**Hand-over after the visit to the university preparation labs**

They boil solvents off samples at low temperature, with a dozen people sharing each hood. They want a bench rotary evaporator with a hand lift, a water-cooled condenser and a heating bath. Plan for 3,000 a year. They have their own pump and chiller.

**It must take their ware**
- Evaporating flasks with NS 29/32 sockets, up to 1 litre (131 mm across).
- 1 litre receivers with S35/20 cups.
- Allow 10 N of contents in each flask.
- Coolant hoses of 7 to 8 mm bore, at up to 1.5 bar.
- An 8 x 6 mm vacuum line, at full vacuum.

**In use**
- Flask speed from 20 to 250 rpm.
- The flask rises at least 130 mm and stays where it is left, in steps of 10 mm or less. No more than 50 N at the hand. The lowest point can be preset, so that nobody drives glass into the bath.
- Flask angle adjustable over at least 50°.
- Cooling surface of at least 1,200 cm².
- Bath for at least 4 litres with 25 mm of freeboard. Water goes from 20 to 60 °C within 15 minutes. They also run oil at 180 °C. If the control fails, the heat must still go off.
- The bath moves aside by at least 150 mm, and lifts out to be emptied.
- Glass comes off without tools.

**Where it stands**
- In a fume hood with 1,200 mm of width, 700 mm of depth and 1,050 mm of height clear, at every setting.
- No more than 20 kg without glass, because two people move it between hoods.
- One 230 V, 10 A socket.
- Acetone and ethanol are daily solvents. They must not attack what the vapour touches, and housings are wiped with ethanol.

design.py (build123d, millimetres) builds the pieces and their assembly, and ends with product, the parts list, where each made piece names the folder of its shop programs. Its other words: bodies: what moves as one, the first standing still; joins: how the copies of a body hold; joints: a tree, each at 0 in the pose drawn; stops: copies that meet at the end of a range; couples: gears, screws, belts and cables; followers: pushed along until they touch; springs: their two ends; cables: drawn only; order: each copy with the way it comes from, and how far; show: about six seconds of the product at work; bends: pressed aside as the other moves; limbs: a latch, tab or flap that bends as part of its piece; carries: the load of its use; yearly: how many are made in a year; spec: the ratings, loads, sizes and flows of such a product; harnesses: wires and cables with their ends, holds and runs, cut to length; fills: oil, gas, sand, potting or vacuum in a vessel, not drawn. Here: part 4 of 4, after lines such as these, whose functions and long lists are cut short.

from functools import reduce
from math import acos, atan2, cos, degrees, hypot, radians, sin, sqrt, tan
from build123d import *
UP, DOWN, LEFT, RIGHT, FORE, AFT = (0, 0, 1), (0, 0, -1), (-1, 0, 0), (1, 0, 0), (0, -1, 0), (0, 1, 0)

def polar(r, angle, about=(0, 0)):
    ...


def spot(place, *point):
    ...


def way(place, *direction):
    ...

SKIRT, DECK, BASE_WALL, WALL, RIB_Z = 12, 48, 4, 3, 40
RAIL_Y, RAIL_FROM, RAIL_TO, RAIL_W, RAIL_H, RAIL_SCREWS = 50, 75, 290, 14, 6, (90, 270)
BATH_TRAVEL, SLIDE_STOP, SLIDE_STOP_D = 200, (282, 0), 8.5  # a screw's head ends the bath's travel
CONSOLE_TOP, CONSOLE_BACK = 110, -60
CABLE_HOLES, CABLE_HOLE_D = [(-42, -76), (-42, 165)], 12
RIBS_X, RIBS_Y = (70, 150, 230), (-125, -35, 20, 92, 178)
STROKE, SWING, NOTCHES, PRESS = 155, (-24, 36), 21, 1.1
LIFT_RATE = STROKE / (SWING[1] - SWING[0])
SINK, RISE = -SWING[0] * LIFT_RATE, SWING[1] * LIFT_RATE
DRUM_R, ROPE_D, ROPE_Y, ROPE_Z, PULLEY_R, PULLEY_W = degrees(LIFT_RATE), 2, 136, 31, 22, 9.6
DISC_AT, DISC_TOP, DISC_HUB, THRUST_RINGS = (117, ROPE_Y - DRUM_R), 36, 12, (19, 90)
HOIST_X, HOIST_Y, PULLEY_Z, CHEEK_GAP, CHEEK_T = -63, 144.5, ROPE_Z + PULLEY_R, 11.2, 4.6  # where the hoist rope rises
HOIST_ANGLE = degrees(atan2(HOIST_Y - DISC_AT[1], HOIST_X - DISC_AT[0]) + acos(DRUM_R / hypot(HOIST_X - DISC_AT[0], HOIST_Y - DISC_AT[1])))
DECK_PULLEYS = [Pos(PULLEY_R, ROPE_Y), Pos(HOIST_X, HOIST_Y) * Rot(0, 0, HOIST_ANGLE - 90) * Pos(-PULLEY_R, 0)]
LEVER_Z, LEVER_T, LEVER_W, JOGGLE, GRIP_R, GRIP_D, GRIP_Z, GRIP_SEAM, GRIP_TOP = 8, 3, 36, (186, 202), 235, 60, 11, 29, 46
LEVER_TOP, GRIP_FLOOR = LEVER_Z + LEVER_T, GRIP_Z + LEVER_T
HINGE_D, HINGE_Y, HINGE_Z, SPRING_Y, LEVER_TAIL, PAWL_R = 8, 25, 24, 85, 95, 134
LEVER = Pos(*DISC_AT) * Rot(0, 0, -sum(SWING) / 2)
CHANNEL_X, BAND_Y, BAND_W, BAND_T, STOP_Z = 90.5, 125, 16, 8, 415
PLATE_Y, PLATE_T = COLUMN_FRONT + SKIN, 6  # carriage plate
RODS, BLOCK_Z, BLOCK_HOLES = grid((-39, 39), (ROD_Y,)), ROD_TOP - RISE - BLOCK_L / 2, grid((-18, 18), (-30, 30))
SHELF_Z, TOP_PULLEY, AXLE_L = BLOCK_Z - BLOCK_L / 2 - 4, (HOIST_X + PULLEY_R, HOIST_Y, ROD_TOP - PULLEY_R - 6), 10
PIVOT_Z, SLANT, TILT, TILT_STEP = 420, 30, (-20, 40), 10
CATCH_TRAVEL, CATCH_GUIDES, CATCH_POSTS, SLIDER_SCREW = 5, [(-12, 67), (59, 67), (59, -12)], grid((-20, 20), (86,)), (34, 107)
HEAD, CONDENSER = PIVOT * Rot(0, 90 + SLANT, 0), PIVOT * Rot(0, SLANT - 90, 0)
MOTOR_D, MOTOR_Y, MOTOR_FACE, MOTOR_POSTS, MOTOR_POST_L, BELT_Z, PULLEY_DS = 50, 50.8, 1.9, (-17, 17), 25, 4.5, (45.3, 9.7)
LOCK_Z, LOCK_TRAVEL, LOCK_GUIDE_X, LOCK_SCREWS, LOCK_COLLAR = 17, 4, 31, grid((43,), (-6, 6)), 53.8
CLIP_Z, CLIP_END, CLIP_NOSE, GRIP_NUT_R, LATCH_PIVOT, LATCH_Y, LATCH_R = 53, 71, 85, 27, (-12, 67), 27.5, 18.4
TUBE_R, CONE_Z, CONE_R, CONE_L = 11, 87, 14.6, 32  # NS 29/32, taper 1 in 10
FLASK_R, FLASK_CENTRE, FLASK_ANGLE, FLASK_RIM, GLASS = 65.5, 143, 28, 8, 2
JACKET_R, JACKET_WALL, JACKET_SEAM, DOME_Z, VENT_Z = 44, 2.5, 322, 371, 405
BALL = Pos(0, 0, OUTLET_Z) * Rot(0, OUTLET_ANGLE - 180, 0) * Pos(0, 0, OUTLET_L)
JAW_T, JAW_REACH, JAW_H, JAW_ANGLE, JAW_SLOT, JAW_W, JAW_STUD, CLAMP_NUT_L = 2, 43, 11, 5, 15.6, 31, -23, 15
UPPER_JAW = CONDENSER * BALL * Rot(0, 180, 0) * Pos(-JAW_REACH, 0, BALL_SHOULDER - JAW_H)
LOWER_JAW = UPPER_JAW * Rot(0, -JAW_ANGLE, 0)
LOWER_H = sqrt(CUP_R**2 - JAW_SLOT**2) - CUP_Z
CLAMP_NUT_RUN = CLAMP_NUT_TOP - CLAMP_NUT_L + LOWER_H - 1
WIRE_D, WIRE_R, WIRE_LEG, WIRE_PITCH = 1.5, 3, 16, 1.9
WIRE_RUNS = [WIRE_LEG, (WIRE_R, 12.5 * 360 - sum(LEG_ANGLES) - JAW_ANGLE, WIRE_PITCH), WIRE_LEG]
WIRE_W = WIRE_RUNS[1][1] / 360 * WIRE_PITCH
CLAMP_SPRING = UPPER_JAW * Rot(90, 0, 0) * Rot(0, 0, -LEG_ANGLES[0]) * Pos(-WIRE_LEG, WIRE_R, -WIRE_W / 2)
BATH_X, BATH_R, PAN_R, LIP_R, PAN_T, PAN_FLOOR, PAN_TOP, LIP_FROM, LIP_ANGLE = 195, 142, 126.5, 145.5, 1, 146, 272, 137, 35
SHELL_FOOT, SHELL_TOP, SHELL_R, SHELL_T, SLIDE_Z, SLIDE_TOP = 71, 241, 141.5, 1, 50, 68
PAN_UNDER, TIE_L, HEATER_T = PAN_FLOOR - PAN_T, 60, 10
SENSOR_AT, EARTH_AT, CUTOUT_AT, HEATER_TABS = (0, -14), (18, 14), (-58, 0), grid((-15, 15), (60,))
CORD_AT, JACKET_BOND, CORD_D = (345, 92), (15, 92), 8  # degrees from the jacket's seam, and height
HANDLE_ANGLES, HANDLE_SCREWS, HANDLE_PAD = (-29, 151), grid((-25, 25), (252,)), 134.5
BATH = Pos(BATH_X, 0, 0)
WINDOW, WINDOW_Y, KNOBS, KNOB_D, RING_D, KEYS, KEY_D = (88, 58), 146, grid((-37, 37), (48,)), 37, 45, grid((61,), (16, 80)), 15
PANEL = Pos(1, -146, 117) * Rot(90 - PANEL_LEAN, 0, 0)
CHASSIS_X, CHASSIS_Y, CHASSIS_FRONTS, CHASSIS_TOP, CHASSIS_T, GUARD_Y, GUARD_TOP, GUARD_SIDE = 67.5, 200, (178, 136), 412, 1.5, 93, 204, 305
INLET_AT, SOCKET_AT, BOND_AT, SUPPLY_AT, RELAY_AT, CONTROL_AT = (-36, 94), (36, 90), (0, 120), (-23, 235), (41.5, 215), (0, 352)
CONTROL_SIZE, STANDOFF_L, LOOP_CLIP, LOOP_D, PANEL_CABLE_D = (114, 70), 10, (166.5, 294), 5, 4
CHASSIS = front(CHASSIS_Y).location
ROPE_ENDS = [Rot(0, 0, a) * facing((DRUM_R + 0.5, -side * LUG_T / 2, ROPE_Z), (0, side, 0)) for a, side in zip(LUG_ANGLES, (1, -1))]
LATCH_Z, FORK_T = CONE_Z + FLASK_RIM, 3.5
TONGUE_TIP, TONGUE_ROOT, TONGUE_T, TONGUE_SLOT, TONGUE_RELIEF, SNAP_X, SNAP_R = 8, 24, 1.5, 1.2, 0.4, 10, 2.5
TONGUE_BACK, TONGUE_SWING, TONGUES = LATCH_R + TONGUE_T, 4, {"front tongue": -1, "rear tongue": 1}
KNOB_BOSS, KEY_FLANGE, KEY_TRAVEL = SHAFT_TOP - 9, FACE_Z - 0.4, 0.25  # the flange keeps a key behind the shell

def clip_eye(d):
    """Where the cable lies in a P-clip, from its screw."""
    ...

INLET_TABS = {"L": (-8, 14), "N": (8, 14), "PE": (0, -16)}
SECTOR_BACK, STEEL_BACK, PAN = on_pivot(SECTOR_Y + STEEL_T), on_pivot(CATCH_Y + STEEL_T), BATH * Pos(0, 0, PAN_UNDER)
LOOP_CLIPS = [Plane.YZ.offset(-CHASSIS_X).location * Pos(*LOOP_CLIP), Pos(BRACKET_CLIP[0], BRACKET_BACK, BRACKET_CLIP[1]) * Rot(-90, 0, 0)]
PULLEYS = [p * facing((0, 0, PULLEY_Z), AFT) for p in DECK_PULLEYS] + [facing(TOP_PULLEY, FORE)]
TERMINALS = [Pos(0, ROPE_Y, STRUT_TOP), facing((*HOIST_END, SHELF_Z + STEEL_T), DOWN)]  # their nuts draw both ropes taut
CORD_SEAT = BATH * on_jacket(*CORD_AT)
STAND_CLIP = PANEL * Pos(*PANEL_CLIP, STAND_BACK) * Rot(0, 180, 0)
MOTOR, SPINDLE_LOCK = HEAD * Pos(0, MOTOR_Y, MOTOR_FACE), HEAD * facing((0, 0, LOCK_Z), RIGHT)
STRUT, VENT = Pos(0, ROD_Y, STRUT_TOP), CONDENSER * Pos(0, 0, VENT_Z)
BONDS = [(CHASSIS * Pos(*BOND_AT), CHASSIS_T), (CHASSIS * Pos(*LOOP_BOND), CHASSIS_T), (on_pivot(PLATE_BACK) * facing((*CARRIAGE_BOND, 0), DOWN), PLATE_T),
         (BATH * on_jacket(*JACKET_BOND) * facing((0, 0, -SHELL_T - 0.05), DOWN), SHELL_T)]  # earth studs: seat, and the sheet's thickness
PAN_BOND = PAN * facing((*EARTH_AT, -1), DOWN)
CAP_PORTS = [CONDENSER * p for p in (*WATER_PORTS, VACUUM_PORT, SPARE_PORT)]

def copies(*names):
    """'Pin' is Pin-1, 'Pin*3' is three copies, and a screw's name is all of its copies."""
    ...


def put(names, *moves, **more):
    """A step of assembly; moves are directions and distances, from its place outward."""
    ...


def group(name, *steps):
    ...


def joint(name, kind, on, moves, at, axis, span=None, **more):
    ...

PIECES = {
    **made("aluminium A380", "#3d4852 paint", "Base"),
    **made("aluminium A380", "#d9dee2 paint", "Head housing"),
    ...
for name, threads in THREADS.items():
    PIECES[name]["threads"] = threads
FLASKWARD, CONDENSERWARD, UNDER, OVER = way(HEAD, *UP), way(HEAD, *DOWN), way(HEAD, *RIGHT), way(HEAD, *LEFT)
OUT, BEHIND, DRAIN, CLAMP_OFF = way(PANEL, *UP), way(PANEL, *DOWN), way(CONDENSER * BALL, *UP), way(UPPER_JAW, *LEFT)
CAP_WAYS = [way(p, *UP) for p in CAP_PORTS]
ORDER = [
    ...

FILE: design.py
    group("chassis", put("Chassis"), put("Standoff*4, Relay stud*2, Earth stud*2", AFT, 20), put("Earth washer*2", FORE, 20), put("Earth nut*2", FORE, 20),
          put("Mains inlet, Mains rocker", AFT, 40), put("Bath socket", AFT, 20), put("Socket nut", FORE, 20), put("Heater relay", FORE, 110),
          put("Relay nut*2", FORE, 30), put("Power supply", FORE, 110), put("Supply washer*4", AFT, 20), put("Supply screw", AFT, 20),
          put("Control board", FORE, 110), put("Control screw", FORE, 20)),
    # The chassis is wired on the bench; the drive and the panel are connected while it stands behind the column
    put("@chassis", AFT, 130), put("Chassis screw", UP, 12), put("Side screw-1", LEFT, 20), put("Side screw-2", RIGHT, 20),
    put("Rear cover", AFT, 20), put("Rear screw", AFT, 20),
    group("pan", put("Pan"), put("Weld stud*5", DOWN, 20), put("Heater", DOWN, 30), put("Cut-out, Bath sensor, Earth washer-5", DOWN, 20),
          put("Cut-out screw, Pan nut*2", DOWN, 20), put("Tie post*3", DOWN, 20)),
    group("rim", put("Bath rim"), *[put(f"Handle-{i + 1}", way(Rot(0, 0, a), *FORE), 30) for i, a in enumerate(HANDLE_ANGLES)],
          *[put(f"Handle screw-{2 * i + 1}, Handle screw-{2 * i + 2}", way(Rot(0, 0, a), *AFT), 20) for i, a in enumerate(HANDLE_ANGLES)]),
    group("jacket", put("Bath jacket"), put("Earth stud-4", way(BONDS[3][0], *DOWN), 20), put("Earth washer-4", way(BONDS[3][0], *UP), 20),
          put("Earth nut-4", way(BONDS[3][0], *UP), 20), put("Cord bushing", way(CORD_SEAT, *UP), 20)),
    group("bath", put("@pan"), put("@rim", DOWN, 200), put("@jacket", DOWN, 180), put("Bath foot", DOWN, 30), put("Tie screw", DOWN, 50)),
    put("Bath slide", UP, 30, RIGHT, 260), put("@bath", UP, 15, RIGHT, 260), put("Bath plug", AFT, 20),
    group("clip", put("Flask clip"), put("Latch", OVER, 60), put("Latch ring-1", FORE, 15), put("Latch pin-1", FORE, 15),
          put("Latch ring-2", AFT, 15), put("Latch pin-2", AFT, 15)),
    group("tube", put("Vapour tube"), put("@clip", FLASKWARD, 80), put("Tube nut", CONDENSERWARD, 140), put("Clamping sleeve", CONDENSERWARD, 130)),
    put("@tube", FLASKWARD, 125), group("seal", put("Lip seal"), put("Lip ring", FLASKWARD, 10)), put("@seal", CONDENSERWARD, 35),
    group("vent", put("Vent cap"), put("Vent cone", FLASKWARD, 30), put("Vent screw", CONDENSERWARD, 15)),
    group("condenser", put("Condenser jacket"), put("Cooling coil", CONDENSERWARD, 230), put("Condenser dome", CONDENSERWARD, 40),
          put("Condenser nut", FLASKWARD, 30), put("Spring ring", FLASKWARD, 30), put("@vent", CONDENSERWARD, 20),
          *[put(f"{name}-{i + 1}", out, 40) for name, ways in (("Cap seal", CAP_WAYS), ("Hose nipple", CAP_WAYS[:2]), ("Ferrule", CAP_WAYS[2:3]),
                                                               ("Hose cap", CAP_WAYS[:3]), ("Port cap", CAP_WAYS[3:])) for i, out in enumerate(ways)]),
    put("@condenser", CONDENSERWARD, 40), put("Receiving flask", DRAIN, 30),
    group("clamp", put("Lower jaw"), put("Clamp stud", UP, 25), put("Clamp nut", UP, 25), put("Clamp spring", UP, 25), put("Upper jaw", UP, 25),
          put("Clamp rivet", AFT, 40)),
    put("@clamp", CLAMP_OFF, 60),  # it goes on pinched open
    put("Evaporating flask", FLASKWARD, 34, OVER, 150, aside=dict.fromkeys(("Latch-1", *TONGUES), way(HEAD, -50, 0, 0))),  # the latch is swung open for it
]
JOINTS = [
    joint("swing", "hinge", "frame", "disc", (*DISC_AT, DISC_TOP), UP, SWING, after={"press": PRESS}, holds_by=copies("Notch plate", "Locking pin")),
    joint("press", "hinge", "disc", "lever", spot(LEVER, 0, HINGE_Y, HINGE_Z), way(LEVER, *RIGHT), (0, PRESS)),
    joint("lift", "slide", "frame", "column", (*RODS[0], BLOCK_Z), UP, (-SINK, RISE)),
    *[joint(f"pulley {i}", "hinge", "frame", f"pulley {i}", spot(p, 0, 0, 0), way(p, *UP)) for i, p in enumerate(PULLEYS, 1)],  # the ropes turn them
    joint("depth stop", "slide", "column", "band", (CHANNEL_X, BAND_Y, STOP_Z), UP, (-STROKE, 0),
          after={"press": PRESS, "swing": SWING[1], "stop knob": 180}, holds_by=copies("Stop knob", "Column cover")),
    joint("stop knob", "screw", "band", "stop knob", (CHANNEL_X, BAND_Y, STOP_Z), RIGHT, (0, 14 * 360), pitch=0.8, comes_out=True),
    joint("catch", "slide", "column", "catch", spot(STEEL_BACK, *CATCH_GUIDES[0]), RIGHT, (0, CATCH_TRAVEL)),
    joint("tilt", "hinge", "column", "head", (0, PLATE_Y, PIVOT_Z), AFT, TILT,
          after={"press": PRESS, "swing": SWING[1], "bath": BATH_TRAVEL, "catch": CATCH_TRAVEL}, holds_by=copies("Tilt catch", "Tilt sector")),
    joint("motor", "hinge", "head", "rotor", spot(MOTOR, 0, 0, 0), FLASKWARD),
    joint("spindle", "hinge", "head", "spindle", spot(HEAD, 0, 0, 0), FLASKWARD),
    joint("lock", "slide", "head", "lock", spot(SPINDLE_LOCK, 0, 0, LOCK_COLLAR), OVER, (0, LOCK_TRAVEL)),
    joint("clip", "screw", "spindle", "clip", spot(HEAD, 0, 0, CLIP_Z), FLASKWARD, (0, 5 * 360), pitch=2, comes_out=True, after={"latch": 90, "flask": CONE_L}),
    joint("latch", "hinge", "clip", "latch", spot(HEAD, LATCH_PIVOT[0], 0, LATCH_PIVOT[1]), FORE, (0, 120), after={"clip": 270},
          holds_by=copies("Latch ring", "Latch")),  # the clip is a self-locking nut, which the hand slackens before and tightens after
    joint("flask", "slide", "spindle", "flask", spot(HEAD, 0, 0, CONE_Z), FLASKWARD, (0, CONE_L + 2), comes_out=True, after={"clip": 270, "latch": 90},
          holds_by=copies("Latch", "Evaporating flask")),  # once the latch is open, the hand holds it
    joint("vent", "screw", "head", "vent", spot(VENT, 0, 0, 0), CONDENSERWARD, (0, 5 * 360), pitch=3, comes_out=True),
    joint("clamp", "slide", "head", "clamp", spot(UPPER_JAW, 0, 0, 0), CLAMP_OFF, (0, 90), comes_out=True, after={"clamp nut": 1440, "jaw": 6},
          holds_by=copies("Lower jaw", "Receiving flask")),
    joint("jaw", "hinge", "clamp", "jaw", spot(UPPER_JAW, 0, 0, 0), AFT, (0, 6), after={"clamp nut": 1440}),  # wider with its nut run right back
    joint("clamp nut", "screw", "jaw", "clamp nut", spot(LOWER_JAW, JAW_STUD, 0, 0), way(LOWER_JAW, *DOWN), (0, CLAMP_NUT_RUN / 0.7 * 360), pitch=0.7),
    # The receiver swivels a little on its ball while the clamp's nut is slack, and the hand holds it once the clamp is off
    joint("receiver", "slide", "head", "receiver", spot(CONDENSER * BALL, 0, 0, 0), DRAIN, (0, 20), comes_out=True,
          after={"clamp nut": 1440, "jaw": 6, "clamp": 55}, holds_by=copies("Lower jaw", "Receiving flask")),
    joint("bath", "slide", "frame", "slide", (BATH_X, RAIL_Y, DECK + RAIL_H), RIGHT, (0, BATH_TRAVEL), after={"press": PRESS, "swing": SWING[1]}, lifts_off=True),
    joint("bath out", "slide", "slide", "bath", (BATH_X, 0, SLIDE_TOP), UP, (0, 50), after={"press": PRESS, "swing": SWING[1]}, comes_out=True, lifts_off=True),
    # Each knob also pushes its encoder's switch by 0.5 mm, to start and stop
    *[joint(name, "hinge", "frame", name, spot(PANEL, *at), OUT) for name, at in zip(("speed knob", "heat knob"), KNOBS)],
    *[joint(name, "slide", "frame", name, spot(PANEL, *at), BEHIND, (0, KEY_TRAVEL)) for name, at in zip(("standby key", "set key"), KEYS)],
    joint("mains", "hinge", "frame", "rocker", spot(CHASSIS * Pos(*INLET_AT), 0, 14, -CHASSIS_T - 2), UP, (0, 18)),
]


def tongue(name, side):
    low, high = sorted(side * y for y in (LATCH_R - SNAP_R - 1, TONGUE_BACK + TONGUE_SLOT / 2))
    return {"name": name, "of": "Latch-1", "box": [[TONGUE_TIP - TONGUE_SLOT / 2, low, LATCH_Z - 1], [TONGUE_ROOT, high, LATCH_Z + FORK_T + 1]],
            "at": spot(HEAD, TONGUE_ROOT, side * (LATCH_R + TONGUE_T / 2), LATCH_Z + FORK_T / 2), "axis": way(HEAD, 0, 0, -side), "range": [0, TONGUE_SWING]}


def inside(at, x, y, z):
    """A point on the chassis wall's inner side, from one of its units."""
    return spot(CHASSIS * Pos(*at), x, y, z)


def end(on, by, out, pins, **more):
    middle = [sum(c) / len(pins) for c in zip(*pins.values())]
    return {"on": f"{on}-1", "by": by, "at": middle, "out": list(out), **({"pins": pins} if len(pins) > 1 else {}), **more}


def header(ref, board="Control board-1"):
    return {"board": board, "ref": ref}


def ring(stud, seat, out):
    return {"on": stud, "by": "ring M4", "at": spot(seat, 0, 0, 0), "out": list(out), "row": way(seat, *UP)}


def tape(on, at, along):
    return {"by": "tape", "on": f"{on}-1", "at": list(at), "along": list(along)}


def supply_end(**pins):
    return end("Power supply", "ferrule", DOWN, {pin: inside(SUPPLY_AT, x, -49.5, 10) for pin, x in pins.items()})


def relay_end(side, out):
    return end("Heater relay", "ferrule", out, {pin: inside(RELAY_AT, x, side * 18, 15) for pin, x in (("1", 12.7), ("2", -12.7))})


def socket_end(**pins):
    """Mains above, signals below, and the earth in the middle between them."""
    return end("Bath socket", "solder", FORE, {pin: inside(SOCKET_AT, *polar(6.5 * (pin != "PE"), angle), 14 - CHASSIS_T) for pin, angle in pins.items()})


LIVE, NEUTRAL, EARTH, HEATER_AMPS = "0.75 mm2 brown", "0.75 mm2 blue", "0.75 mm2 green-yellow", 5.7

HARNESSES = [
    {"name": "Mains", "after": "Control screw-1",
     "ends": {"inlet": end("Mains inlet", "spade 4.8", FORE, {pin: inside(INLET_AT, *at, 32 - CHASSIS_T) for pin, at in INLET_TABS.items()}),
              "earth": ring("Earth stud-1", BONDS[0][0], UP),
              "supply": supply_end(L=28, N=18.5, PE=9), "relay": relay_end(-1, DOWN), "safety": header("J6"), "socket": socket_end(L=60, N=120, PE=0)},
     "holds": {"low": {"at": [-5, 146, 135], "along": list(RIGHT)}, "high": {"at": [33, 148, 140], "along": list(RIGHT)},
               "side": tape("Chassis", (63, 160, 250), UP)},
     "runs": [["inlet", 65, "low", 40, "high", 125, "side", 105, "safety"], ["earth", 66, "low"], ["supply", 72, "low"], ["socket", 70, "high"], ["relay", 73, "high"]],
     "wires": [["L", "inlet.L", "supply.L", LIVE, 0.4], ["L", "inlet.L", "safety.1", LIVE, HEATER_AMPS], ["L_SAFE", "safety.2", "relay.1", LIVE, HEATER_AMPS],
               ["L_HEAT", "relay.2", "socket.L", LIVE, HEATER_AMPS], ["N", "inlet.N", "supply.N", NEUTRAL, 0.4], ["N", "inlet.N", "socket.N", NEUTRAL, HEATER_AMPS],
               ["PE", "inlet.PE", "earth.1", EARTH], ["PE", "earth.1", "supply.PE", EARTH], ["PE", "earth.1", "socket.PE", EARTH]]},
    {"name": "24 V", "after": "Control screw-1",
     "ends": {"supply": supply_end(plus=-19, minus=-9.5), "board": header("J1"), "earth": ring("Earth stud-1", BONDS[0][0], way(Rot(0, -45, 0), *UP))},
     "holds": {"case": tape("Power supply", (-30, 167.5, 245), UP)},
     "runs": [["supply", 115, [-34, 172, 165], "case", 100, "board"], ["supply", 68, "earth"]],
     "wires": [["+24V", "supply.plus", "board.1", "AWG20 red 600 V", 1.5], ["GND", "supply.minus", "board.2", "AWG20 black 600 V", 1.5],
               ["GND>PE", "supply.minus", "earth.1", EARTH]]},  # the low-voltage side is earthed (PELV)
    {"name": "Heater control", "after": "Control screw-1",
     "ends": {"board": header("J5"), "relay": relay_end(1, UP)},
     "runs": [["board", 110, [22, 165, 305], "relay"]],
     "wires": [["+24V", "board.1", "relay.1", "AWG24 red 600 V", 0.02], ["SSR", "board.2", "relay.2", "AWG24 orange 600 V", 0.02]]},
    {"name": "Sensors", "after": "Control screw-1",
     "ends": {"board": header("J4"), "socket": socket_end(A=240, B=300, C=270)},
     "holds": {name: tape("Chassis", (64, 142, z), DOWN) for name, z in (("top", 300), ("middle", 210), ("foot", 115))},
     "runs": [["board", 120, [12, 163, 338], [45, 152, 342], "top", 95, "middle", 100, "foot", 95, [45, 155, 72], "socket"]],
     "wires": [["PT_BATH", "board.1", "socket.A", "AWG26 white 600 V", 0.01], ["PT_GUARD", "board.2", "socket.B", "AWG26 grey 600 V", 0.01],
               ["GND", "board.3", "socket.C", "AWG26 black 600 V", 0.01]]},
    {"name": "Drive", "after": "Clip nut-1",
     "ends": {"motor": end("Motor", "lead", OVER, {"1": spot(MOTOR, -MOTOR_D / 2, 0, -18)}, pitch=1.6, row=list(AFT)), "board": header("J2"),
              "chassis": ring("Earth stud-2", BONDS[1][0], DOWN), "column": ring("Earth stud-3", BONDS[2][0], RIGHT)},
     "holds": {name: {"by": f"Loop clip-{i + 1}", "at": spot(LOOP_CLIPS[i], *clip_eye(LOOP_D)), "along": list(along)}
               for i, (name, along) in enumerate((("fixed", UP), ("moving", DOWN)))},
     "runs": [{"via": ["motor", 185, spot(HEAD, -41, 56, -4), spot(HEAD, -23, 68, 11), spot(HEAD, 0, 82, 3), [0, 108, 423], [-3, 135, 436], "moving"], "cover": "braid"},
              {"via": ["moving", 330, [-35, 156, 200], "fixed"], "cover": "braid"}, ["fixed", 110, "board"],
              ["fixed", 150, "chassis"], ["column", 104, [6, 122, 455], "moving"]],
     "wires": [["+24V", "motor.1", "board.1", "AWG24 flex red", 1.3], ["GND", "motor.2", "board.2", "AWG24 flex black", 1.3],
               ["SPEED", "motor.3", "board.3", "AWG24 flex white", 0.01], ["TACHO", "motor.4", "board.4", "AWG24 flex yellow", 0.01],
               ["PE", "chassis.1", "column.1", EARTH + " flex"]]},
    {"name": "Panel", "after": "Back screw-1",
     "ends": {"base": header("J3"), "panel": header("J1", "Panel board-1")},
     "holds": {"top": tape("Guard", (-65.2, 166, 245), DOWN), "foot": tape("Guard", (-65.2, 166, 105), DOWN),
               **{name: tape("Base", (x, y, RIB_Z - 2.2), FORE) for name, x, y in zip(("front", "middle", "rear"), (-48, -43, -30), RIBS_Y[1:])},
               "clip": {"by": "Panel clip-1", "at": spot(STAND_CLIP, *clip_eye(PANEL_CABLE_D)), "along": way(PANEL, *AFT)}},
     "runs": [["base", 105, [-45, 163, 310], "top", 145, "foot", 150, [*CABLE_HOLES[1], DECK], "rear", 75, "middle", 57, "front", 178,
               [*CABLE_HOLES[0], DECK], [*CABLE_HOLES[0], CONSOLE_TOP], "clip", 64, "panel"]],
     "cables": [{"kind": "4x0.14 cable", "d": PANEL_CABLE_D, "from": "base", "to": "panel", "cores": [
         ["+5V", "1", "1", "brown", 0.2], ["GND", "2", "2", "white", 0.2], ["TO_PANEL", "3", "3", "green", 0.01], ["TO_BASE", "4", "4", "yellow", 0.01]]}]},
    {"name": "Bath", "after": "@jacket",
     "ends": {"plug": end("Bath socket", "M23 7", AFT, {"1": inside(SOCKET_AT, 0, 0, -48 - CHASSIS_T)}, drawn="Bath plug-1", amps=10, fitted_in_place=True),
              "strip": {"by": "strip", "at": spot(CORD_SEAT, 0, 0, -40), "along": way(CORD_SEAT, *DOWN), "body": "bath"},
              "heater": end("Heater", "spade 6.3", DOWN, {pin: spot(PAN, *at, -HEATER_T - 16) for pin, at in zip("LN", HEATER_TABS)}),
              "cutout": end("Cut-out", "spade 6.3", DOWN, {pin: spot(PAN * Pos(*CUTOUT_AT), x, 0, -HEATER_T - 20) for pin, x in (("1", -5), ("2", 5))}),
              "earth": ring("Weld stud-5", PAN_BOND, LEFT),
              "jacket": ring("Earth stud-4", BONDS[3][0], UP),
              "sensor": end("Bath sensor", "lead", DOWN, {"1": spot(PAN * Pos(*SENSOR_AT), 20, 0, -6)}, pitch=1.5, row=list(AFT))},
     "holds": {"clamp": {"by": "Cord bushing-1", "at": spot(CORD_SEAT, 0, 0, -2), "along": way(CORD_SEAT, *DOWN)},
               "fork": {"at": spot(BATH, 0, 35, 78), "along": list(FORE)}},
     "runs": [["plug", 560, [70, 350, 20], [130, 385, 10], [150, 290, 55], spot(CORD_SEAT, 0, 0, 30), "clamp", 38, "strip", 75, "fork", 88, "sensor"],
              ["fork", 44, "heater"], ["fork", 85, "cutout"], ["fork", 103, spot(PAN, -18, 12, -35), "earth"], ["fork", 140, "jacket"]],
     "cables": [{"kind": "6G0.75 silicone mains cord with earth, PTFE cores", "d": CORD_D, "from": "plug", "to": "strip", "cores": [
         ["L_HEAT", "1", "1", "brown", HEATER_AMPS], ["N", "2", "2", "blue", HEATER_AMPS], ["PE", "3", "3", "green-yellow", 0],
         ["PT_BATH", "4", "4", "white", 0.01], ["PT_GUARD", "5", "5", "grey", 0.01], ["GND", "6", "6", "black", 0.01]]}],
     "wires": [["L_HEAT", "strip.1", "cutout.1", LIVE + " PTFE", HEATER_AMPS], ["L_CUT", "cutout.2", "heater.L", LIVE + " PTFE", HEATER_AMPS],
               ["N", "strip.2", "heater.N", NEUTRAL + " PTFE", HEATER_AMPS], ["PE", "strip.3", "earth.1", EARTH + " PTFE"], ["PE", "earth.1", "jacket.1", EARTH + " PTFE"],
               ["PT_BATH", "strip.4", "sensor.1", "0.75 mm2 white PTFE 600 V", 0.01], ["PT_GUARD", "strip.5", "sensor.2", "0.75 mm2 grey PTFE 600 V", 0.01],
               ["GND", "strip.6", "sensor.3", "0.75 mm2 black PTFE 600 V", 0.01]]},
]


HOIST_WAY = way(DECK_PULLEYS[1], *RIGHT)


def rope(i, *guides):
    """From its sleeve on the disc, by the points and directions that the frame gives it, to its terminal on the carriage."""
    sleeve, terminal = LEVER * ROPE_ENDS[i], TERMINALS[i]
    return {"d": ROPE_D, "finish": "stainless steel", "through": [
        *[["disc", spot(sleeve, 0, 0, z), way(sleeve, *UP)] for z in (-7, 4)], *[["frame", list(at), list(along)] for at, along in guides],
        ["column", spot(terminal, 0, 0, -30), way(terminal, *UP)]]}


def act(name, joint_name, span, grip, at, by, curve, hold="Base"):
    return {"act": name, "joint": joint_name, "from": span[0], "to": span[1], "grip": copies(grip)[0], "at": list(at), "hold": copies(hold)[0],
            "by": by, "curve": curve, "source": "worked"}


ACTS = [
    act("slide the bath", "bath", (0, BATH_TRAVEL), "Handle", spot(BATH * Rot(0, 0, HANDLE_ANGLES[0]), 0, -163, 270), [copies("Bath slide", "Bath rail")],
        [[0, 0], [1, 20], [5, 16], [BATH_TRAVEL, 16]]),
    act("ground joint", "flask", (CONE_L, 0), "Evaporating flask", spot(HEAD, 0, -16, CONE_Z + 24), [copies("Evaporating flask", "Vapour tube")],
        [[CONE_L, 2], [1, 2], [0, 15]]),
    act("swing the latch shut", "latch", (90, 0), "Latch", spot(HEAD, 20, -31, LATCH_Z + 2),
        [copies("Latch", "Evaporating flask"), *[copies(ring, "Latch") for ring in copies("Latch ring*2")]],
        [[90, 0.3], [24, 0.3], [20, 1.7], [11, 0.3], [0, 0.3]]),
    act("hold the tilt slider", "catch", (0, CATCH_TRAVEL), "Tilt slider", (27, 92, 532), copies("Catch spring"), [[0, 4.5], [CATCH_TRAVEL, 7]]),
    act("tilt the head", "tilt", (0, 20), "Condenser jacket", spot(CONDENSER, 0, -JACKET_R, 250), [copies("Journal", "Pivot bush")], [[0, 7.5], [20, 7]]),
    act("press the lift lever", "press", (0, PRESS), "Grip cap", spot(LEVER, 0, -GRIP_R, GRIP_TOP), copies("Lever spring"), [[0, 10], [PRESS, 12]]),
    act("swing the lever to lower", "swing", SWING[::-1], "Grip cap", spot(LEVER, GRIP_D / 2, -GRIP_R, 36), copies("Gas spring tube"),
        [[SWING[1], 16], [SWING[0], 31]]),
    act("loosen the depth stop", "stop knob", (0, 180), "Stop knob", (CHANNEL_X + 18, BAND_Y - 10, STOP_Z + 5), [copies("Stop knob", "Column cover")],
        [[0, 1300], [20, 20], [180, 20]]),
    act("knob detent", "speed knob", (0, 36), "Knob", spot(PANEL * Pos(*KNOBS[0]), KNOB_D / 2, 0, 9), ["detents of the bought encoder"],
        [[0, 0], [5, 12], [18, 0], [23, 12], [36, 0]]),
    act("key press", "standby key", (0, KEY_TRAVEL), "Key", spot(PANEL, *KEYS[0], 0.6), ["dome of the bought switch"], [[0, 0], [0.17, 1.6], [KEY_TRAVEL, 0.9]]),
    act("vent the glass", "vent", (0, 180), "Vent cap", spot(VENT, 0, -13, 4), [copies("Vent cone", "Condenser dome")], [[0, 300], [20, 20], [180, 20]]),
    act("pinch the receiver clamp", "jaw", (0, 6), "Lower jaw", spot(LOWER_JAW, -28, 0, -LOWER_H - JAW_T), copies("Clamp spring"), [[0, 10], [6, 11]], "Upper jaw"),
]

product = {
    "name": "Hand-lift rotary evaporator with heating bath",
    "yearly": 3000,
    "pieces": PIECES,
    "bodies": {
        "frame": copies("Base"),
        "disc": copies("Lift disc", "Lever spring", "Rope sleeve*2"),
        "lever": copies("Lever", "Lever pin", "Locking pin", "Grip cup", "Grip cap", "Grip screw"),
        **{f"pulley {i}": [f"Rope pulley-{i}"] for i in (1, 2, 3)},
        "column": copies("Carriage plate", "Ball bush*2", "Block screw", "Strut bracket", "Bracket screw", "Gas spring tube", "Strut nut", "Loop clip-2",
                         "Clip screw", "Column cover", "Cover screw", "Rear cover", "Rear screw", "Top cap", "Cap screw", "Hose guide",
                         "Hose guide screw", "Pivot bush", "Catch bolt*3", "Anchor pin-1", "Catch spring", "Rope terminal*2", "Rope nut*4",
                         "Hoist bracket", "Thrust washer", "Earth stud-3", "Earth washer-3", "Earth nut-3"),
        "band": copies("Stop band"),
        "stop knob": copies("Stop knob"),
        "catch": copies("Tilt catch", "Anchor pin-2", "Tilt slider", "Slider screw"),
        "head": copies("Head housing", "Head screw", "Pivot plate", "Journal", "Tilt sector", "Journal screw", "Bearing housing", "Seat screw",
                       "Bearing outer ring*2", "Bearing spacer*2", "Bore circlip", "Motor", "Motor spacer*2", "Motor screw", "Belt", "Lock guide",
                       "Lock guide screw", "Lock spring", "Lip seal", "Lip ring", "Condenser nut", "Spring ring", "Condenser jacket",
                       "Condenser dome", "Cooling coil", "Cap seal*4", "Hose nipple*2", "Ferrule", "Hose cap*3", "Port cap"),
        "rotor": copies("Motor shaft", "Motor pulley", "Set screw"),
        "spindle": copies("Hub", "Hub pulley", "Bearing inner ring*2", "Shaft circlip", "Tube bush", "Clamping sleeve", "Tube nut", "Vapour tube"),
        "lock": copies("Lock button"),
        "clip": copies("Flask clip", "Latch pin*2", "Latch ring*2"),
        "latch": copies("Latch"),
        "flask": copies("Evaporating flask"),
        "vent": copies("Vent cap", "Vent cone", "Vent screw"),
        "clamp": copies("Upper jaw", "Clamp spring"),
        "jaw": copies("Lower jaw", "Clamp stud", "Clamp rivet"),
        "clamp nut": copies("Clamp nut"),
        "receiver": copies("Receiving flask"),
        "slide": copies("Bath slide"),
        "bath": copies("Bath foot", "Bath jacket", "Bath rim", "Handle*2", "Handle screw", "Pan", "Heater", "Cut-out", "Cut-out screw", "Weld stud*5",
                       "Tie post*3", "Tie screw", "Bath sensor", "Pan nut*2", "Earth stud-4", "Earth washer-4", "Earth nut-4", "Earth washer-5", "Cord bushing"),
        "speed knob": copies("Encoder shaft-1", "Knob-1", "Knob ring-1"),
        "heat knob": copies("Encoder shaft-2", "Knob-2", "Knob ring-2"),
        "standby key": copies("Key switch stem-1", "Key-1"),
        "set key": copies("Key switch stem-2", "Key-2"),
        "rocker": copies("Mains rocker"),
    },
    "joins": [[copy, *copies(host), how] for how, pairs in {
        "press": [("Guide rod*2", "Base"), ("Pulley pin*2", "Base"), ("Lever pin", "Lever"), ("Locking pin", "Lever"), ("Anchor pin-1", "Carriage plate"),
                  ("Anchor pin-2", "Tilt catch"), ("Standoff*4", "Chassis"), ("Earth stud*2", "Chassis"), ("Relay stud*2", "Chassis"),
                  ("Earth stud-3", "Carriage plate"), ("Earth stud-4", "Bath jacket"), ("Clip stud", "Guard"),
                  ("Hub pulley", "Hub"), ("Tube bush", "Hub"), ("Bearing inner ring*2", "Hub"),
                  ("Knob-1", "Encoder shaft-1"), ("Knob-2", "Encoder shaft-2"), ("Key-1", "Key switch stem-1"), ("Key-2", "Key switch stem-2")],
        "snap": [("Mains inlet", "Chassis"), ("Clamping sleeve", "Vapour tube"), ("Cord bushing", "Bath jacket")],
        "clamp": [("Knob ring-1", "Knob-1"), ("Knob ring-2", "Knob-2")],
        "glue": [("Fascia", "Panel shell"), ("Fascia", "Display"), ("Speed ring", "Panel shell"), ("Heat ring", "Panel shell")],
        "solder": [("Display", "Panel board"), ("Encoder*2", "Panel board"), ("Key switch*2", "Panel board")],
        "braze": [("Heater", "Pan")],
        # The glass is fused in the flame, and the whole condenser annealed once more
        "weld": [("Weld stud*5", "Pan"), ("Clamp stud", "Lower jaw"), ("Cooling coil", "Condenser jacket"), ("Condenser dome", "Condenser jacket")],
    }.items() for guest, host in pairs for copy in copies(guest)],
    "joints": JOINTS,
    "stops": [{"joint": name, "at": at, "between": copies(a, b)} for name, at, a, b in [
        ("lift", -SINK, "Stop band", "Base"), ("lift", RISE, "Ball bush", "Rod tie"),
        ("press", 0, "Lever", "Notch plate"), ("press", PRESS, "Lever", "Lift disc"),
        ("depth stop", 0, "Stop knob", "Column cover"), ("depth stop", -STROKE, "Stop knob", "Column cover"),
        ("catch", 0, "Tilt catch", "Tilt sector"), ("catch", CATCH_TRAVEL, "Tilt catch", "Catch bolt"),
        ("tilt", TILT[0], "Tilt sector", "Tilt catch"), ("tilt", TILT[1], "Tilt sector", "Tilt catch"),
        ("lock", 0, "Lock button", "Head housing"), ("lock", LOCK_TRAVEL, "Lock button", "Lock guide"),
        ("bath", 0, "Bath slide", "Base"), ("bath", BATH_TRAVEL, "Bath slide", "Slide stop"), ("bath out", 0, "Bath foot", "Bath slide")]],
    "bends": [copies("Lip seal", "Vapour tube")],
    "limbs": [tongue(name, side) for name, side in TONGUES.items()],
    "followers": [{"joint": name, "between": [name, "Evaporating flask-1"], "toward": -1} for name in TONGUES],
    "couples": [
        {"follows": "lift", "drive": "swing", "ratio": LIFT_RATE, "cable": True},
        {"follows": "spindle", "drive": "motor", "between": copies("Hub pulley", "Motor pulley"), "belt": "Belt-1"}],
    "cables": [
        rope(0, ((DISC_AT[0], ROPE_Y, ROPE_Z), LEFT), (spot(DECK_PULLEYS[0], 0, 0, ROPE_Z), LEFT), ((0, ROPE_Y, PULLEY_Z), UP)),
        rope(1, ((*polar(DRUM_R, HOIST_ANGLE, DISC_AT), ROPE_Z), HOIST_WAY), (spot(DECK_PULLEYS[1], 0, 0, ROPE_Z), HOIST_WAY), ((HOIST_X, HOIST_Y, PULLEY_Z), UP),
             *[(spot(p, -PULLEY_R, 0, 0), way(p, *UP)) for p in (Pos(TOP_PULLEY) * Rot(0, a, 0) for a in (0, 90, 180))])],
    "springs": [
        {"copy": "Lever spring-1", "from": ["disc", spot(LEVER, 0, SPRING_Y, DISC_TOP - WALL)], "to": ["lever", spot(LEVER, 0, SPRING_Y, LEVER_TOP)]},
        {"copy": "Catch spring-1", "from": ["column", spot(STEEL_BACK * Pos(*CATCH_POSTS[0]), 1.5, 0, -3)],
         "to": ["catch", spot(STEEL_BACK * Pos(*CATCH_POSTS[1]), -1.5, 0, -3)]},
        {"copy": "Lock spring-1", "from": ["head", spot(SPINDLE_LOCK, 0, 0, LOCK_GUIDE_X)], "to": ["lock", spot(SPINDLE_LOCK, 0, 0, LOCK_COLLAR - 2)]},
        {"copy": "Clamp spring-1", "from": ["clamp", spot(CLAMP_SPRING, 0, 0, 0)],
         "to": ["jaw", spot(CLAMP_SPRING * Pos(WIRE_LEG, -WIRE_R, WIRE_W) * Rot(0, 0, -WIRE_RUNS[1][1]), WIRE_LEG, WIRE_R, 0)]}],
    "harnesses": HARNESSES,
    "order": ORDER,
    "fills": [{"in": "Pan-1", "of": "water", "litres": 4.5}],
    "carries": [{"on": copies("Evaporating flask"), "newtons": 10}, {"on": copies("Receiving flask"), "newtons": 10}],
    "spec": {
        "volts": 230, "watts": 1400, "ip": 20, "rpm": 280, "hot": {"Heater-1": 230},
        "mates": [["Vapour tube-1", "NS 29/32 cone"], ["Evaporating flask-1", "NS 29/32 socket"], ["Condenser jacket-1", "GL14 neck"],
                  ["Port cap-1", "GL14 cap"], ["Condenser dome-1", "GL18 neck"], ["Vent cap-1", "GL18 cap"]],
        "wetted": copies("Evaporating flask", "Vapour tube", "Lip seal", "Condenser jacket", "Condenser dome", "Cooling coil", "Vent cone", "Receiving flask",
                         "Cap seal-3", "Ferrule", "Cap seal-4", "Port cap"),
        "meets": ["water", "ethanol", "acetone"],
        "loads": [{"in": "Cooling coil-1", "bar": 2}],
        "work": [{"drive": "swing", "by": "hand", "out": "lift", "travel": STROKE}],
        "flows": [{"of": "water", "bar": 2, "in": spot(CAP_PORTS[0], 0, 0, 22), "out": spot(CAP_PORTS[1], 0, 0, 22), "bore": 4},
                  {"of": "vapour", "in": spot(HEAD, 0, 0, CONE_Z + FLASK_CENTRE), "out": spot(CAP_PORTS[2], 0, 0, -2), "bore": 6}],
        "acts": ACTS,
    },
    "show": [{"move": {"press": PRESS}, "seconds": 0.4}, {"move": {"swing": SWING[1]}, "seconds": 1}, {"move": {"swing": SWING[0]}, "seconds": 1.5},
             {"move": {"press": 0, "speed knob": -120, "heat knob": -120}, "seconds": 0.6}, {"light": True, "seconds": 0.3},
             {"move": {"motor": 3240}, "seconds": 2.5, "steady": True}],
}
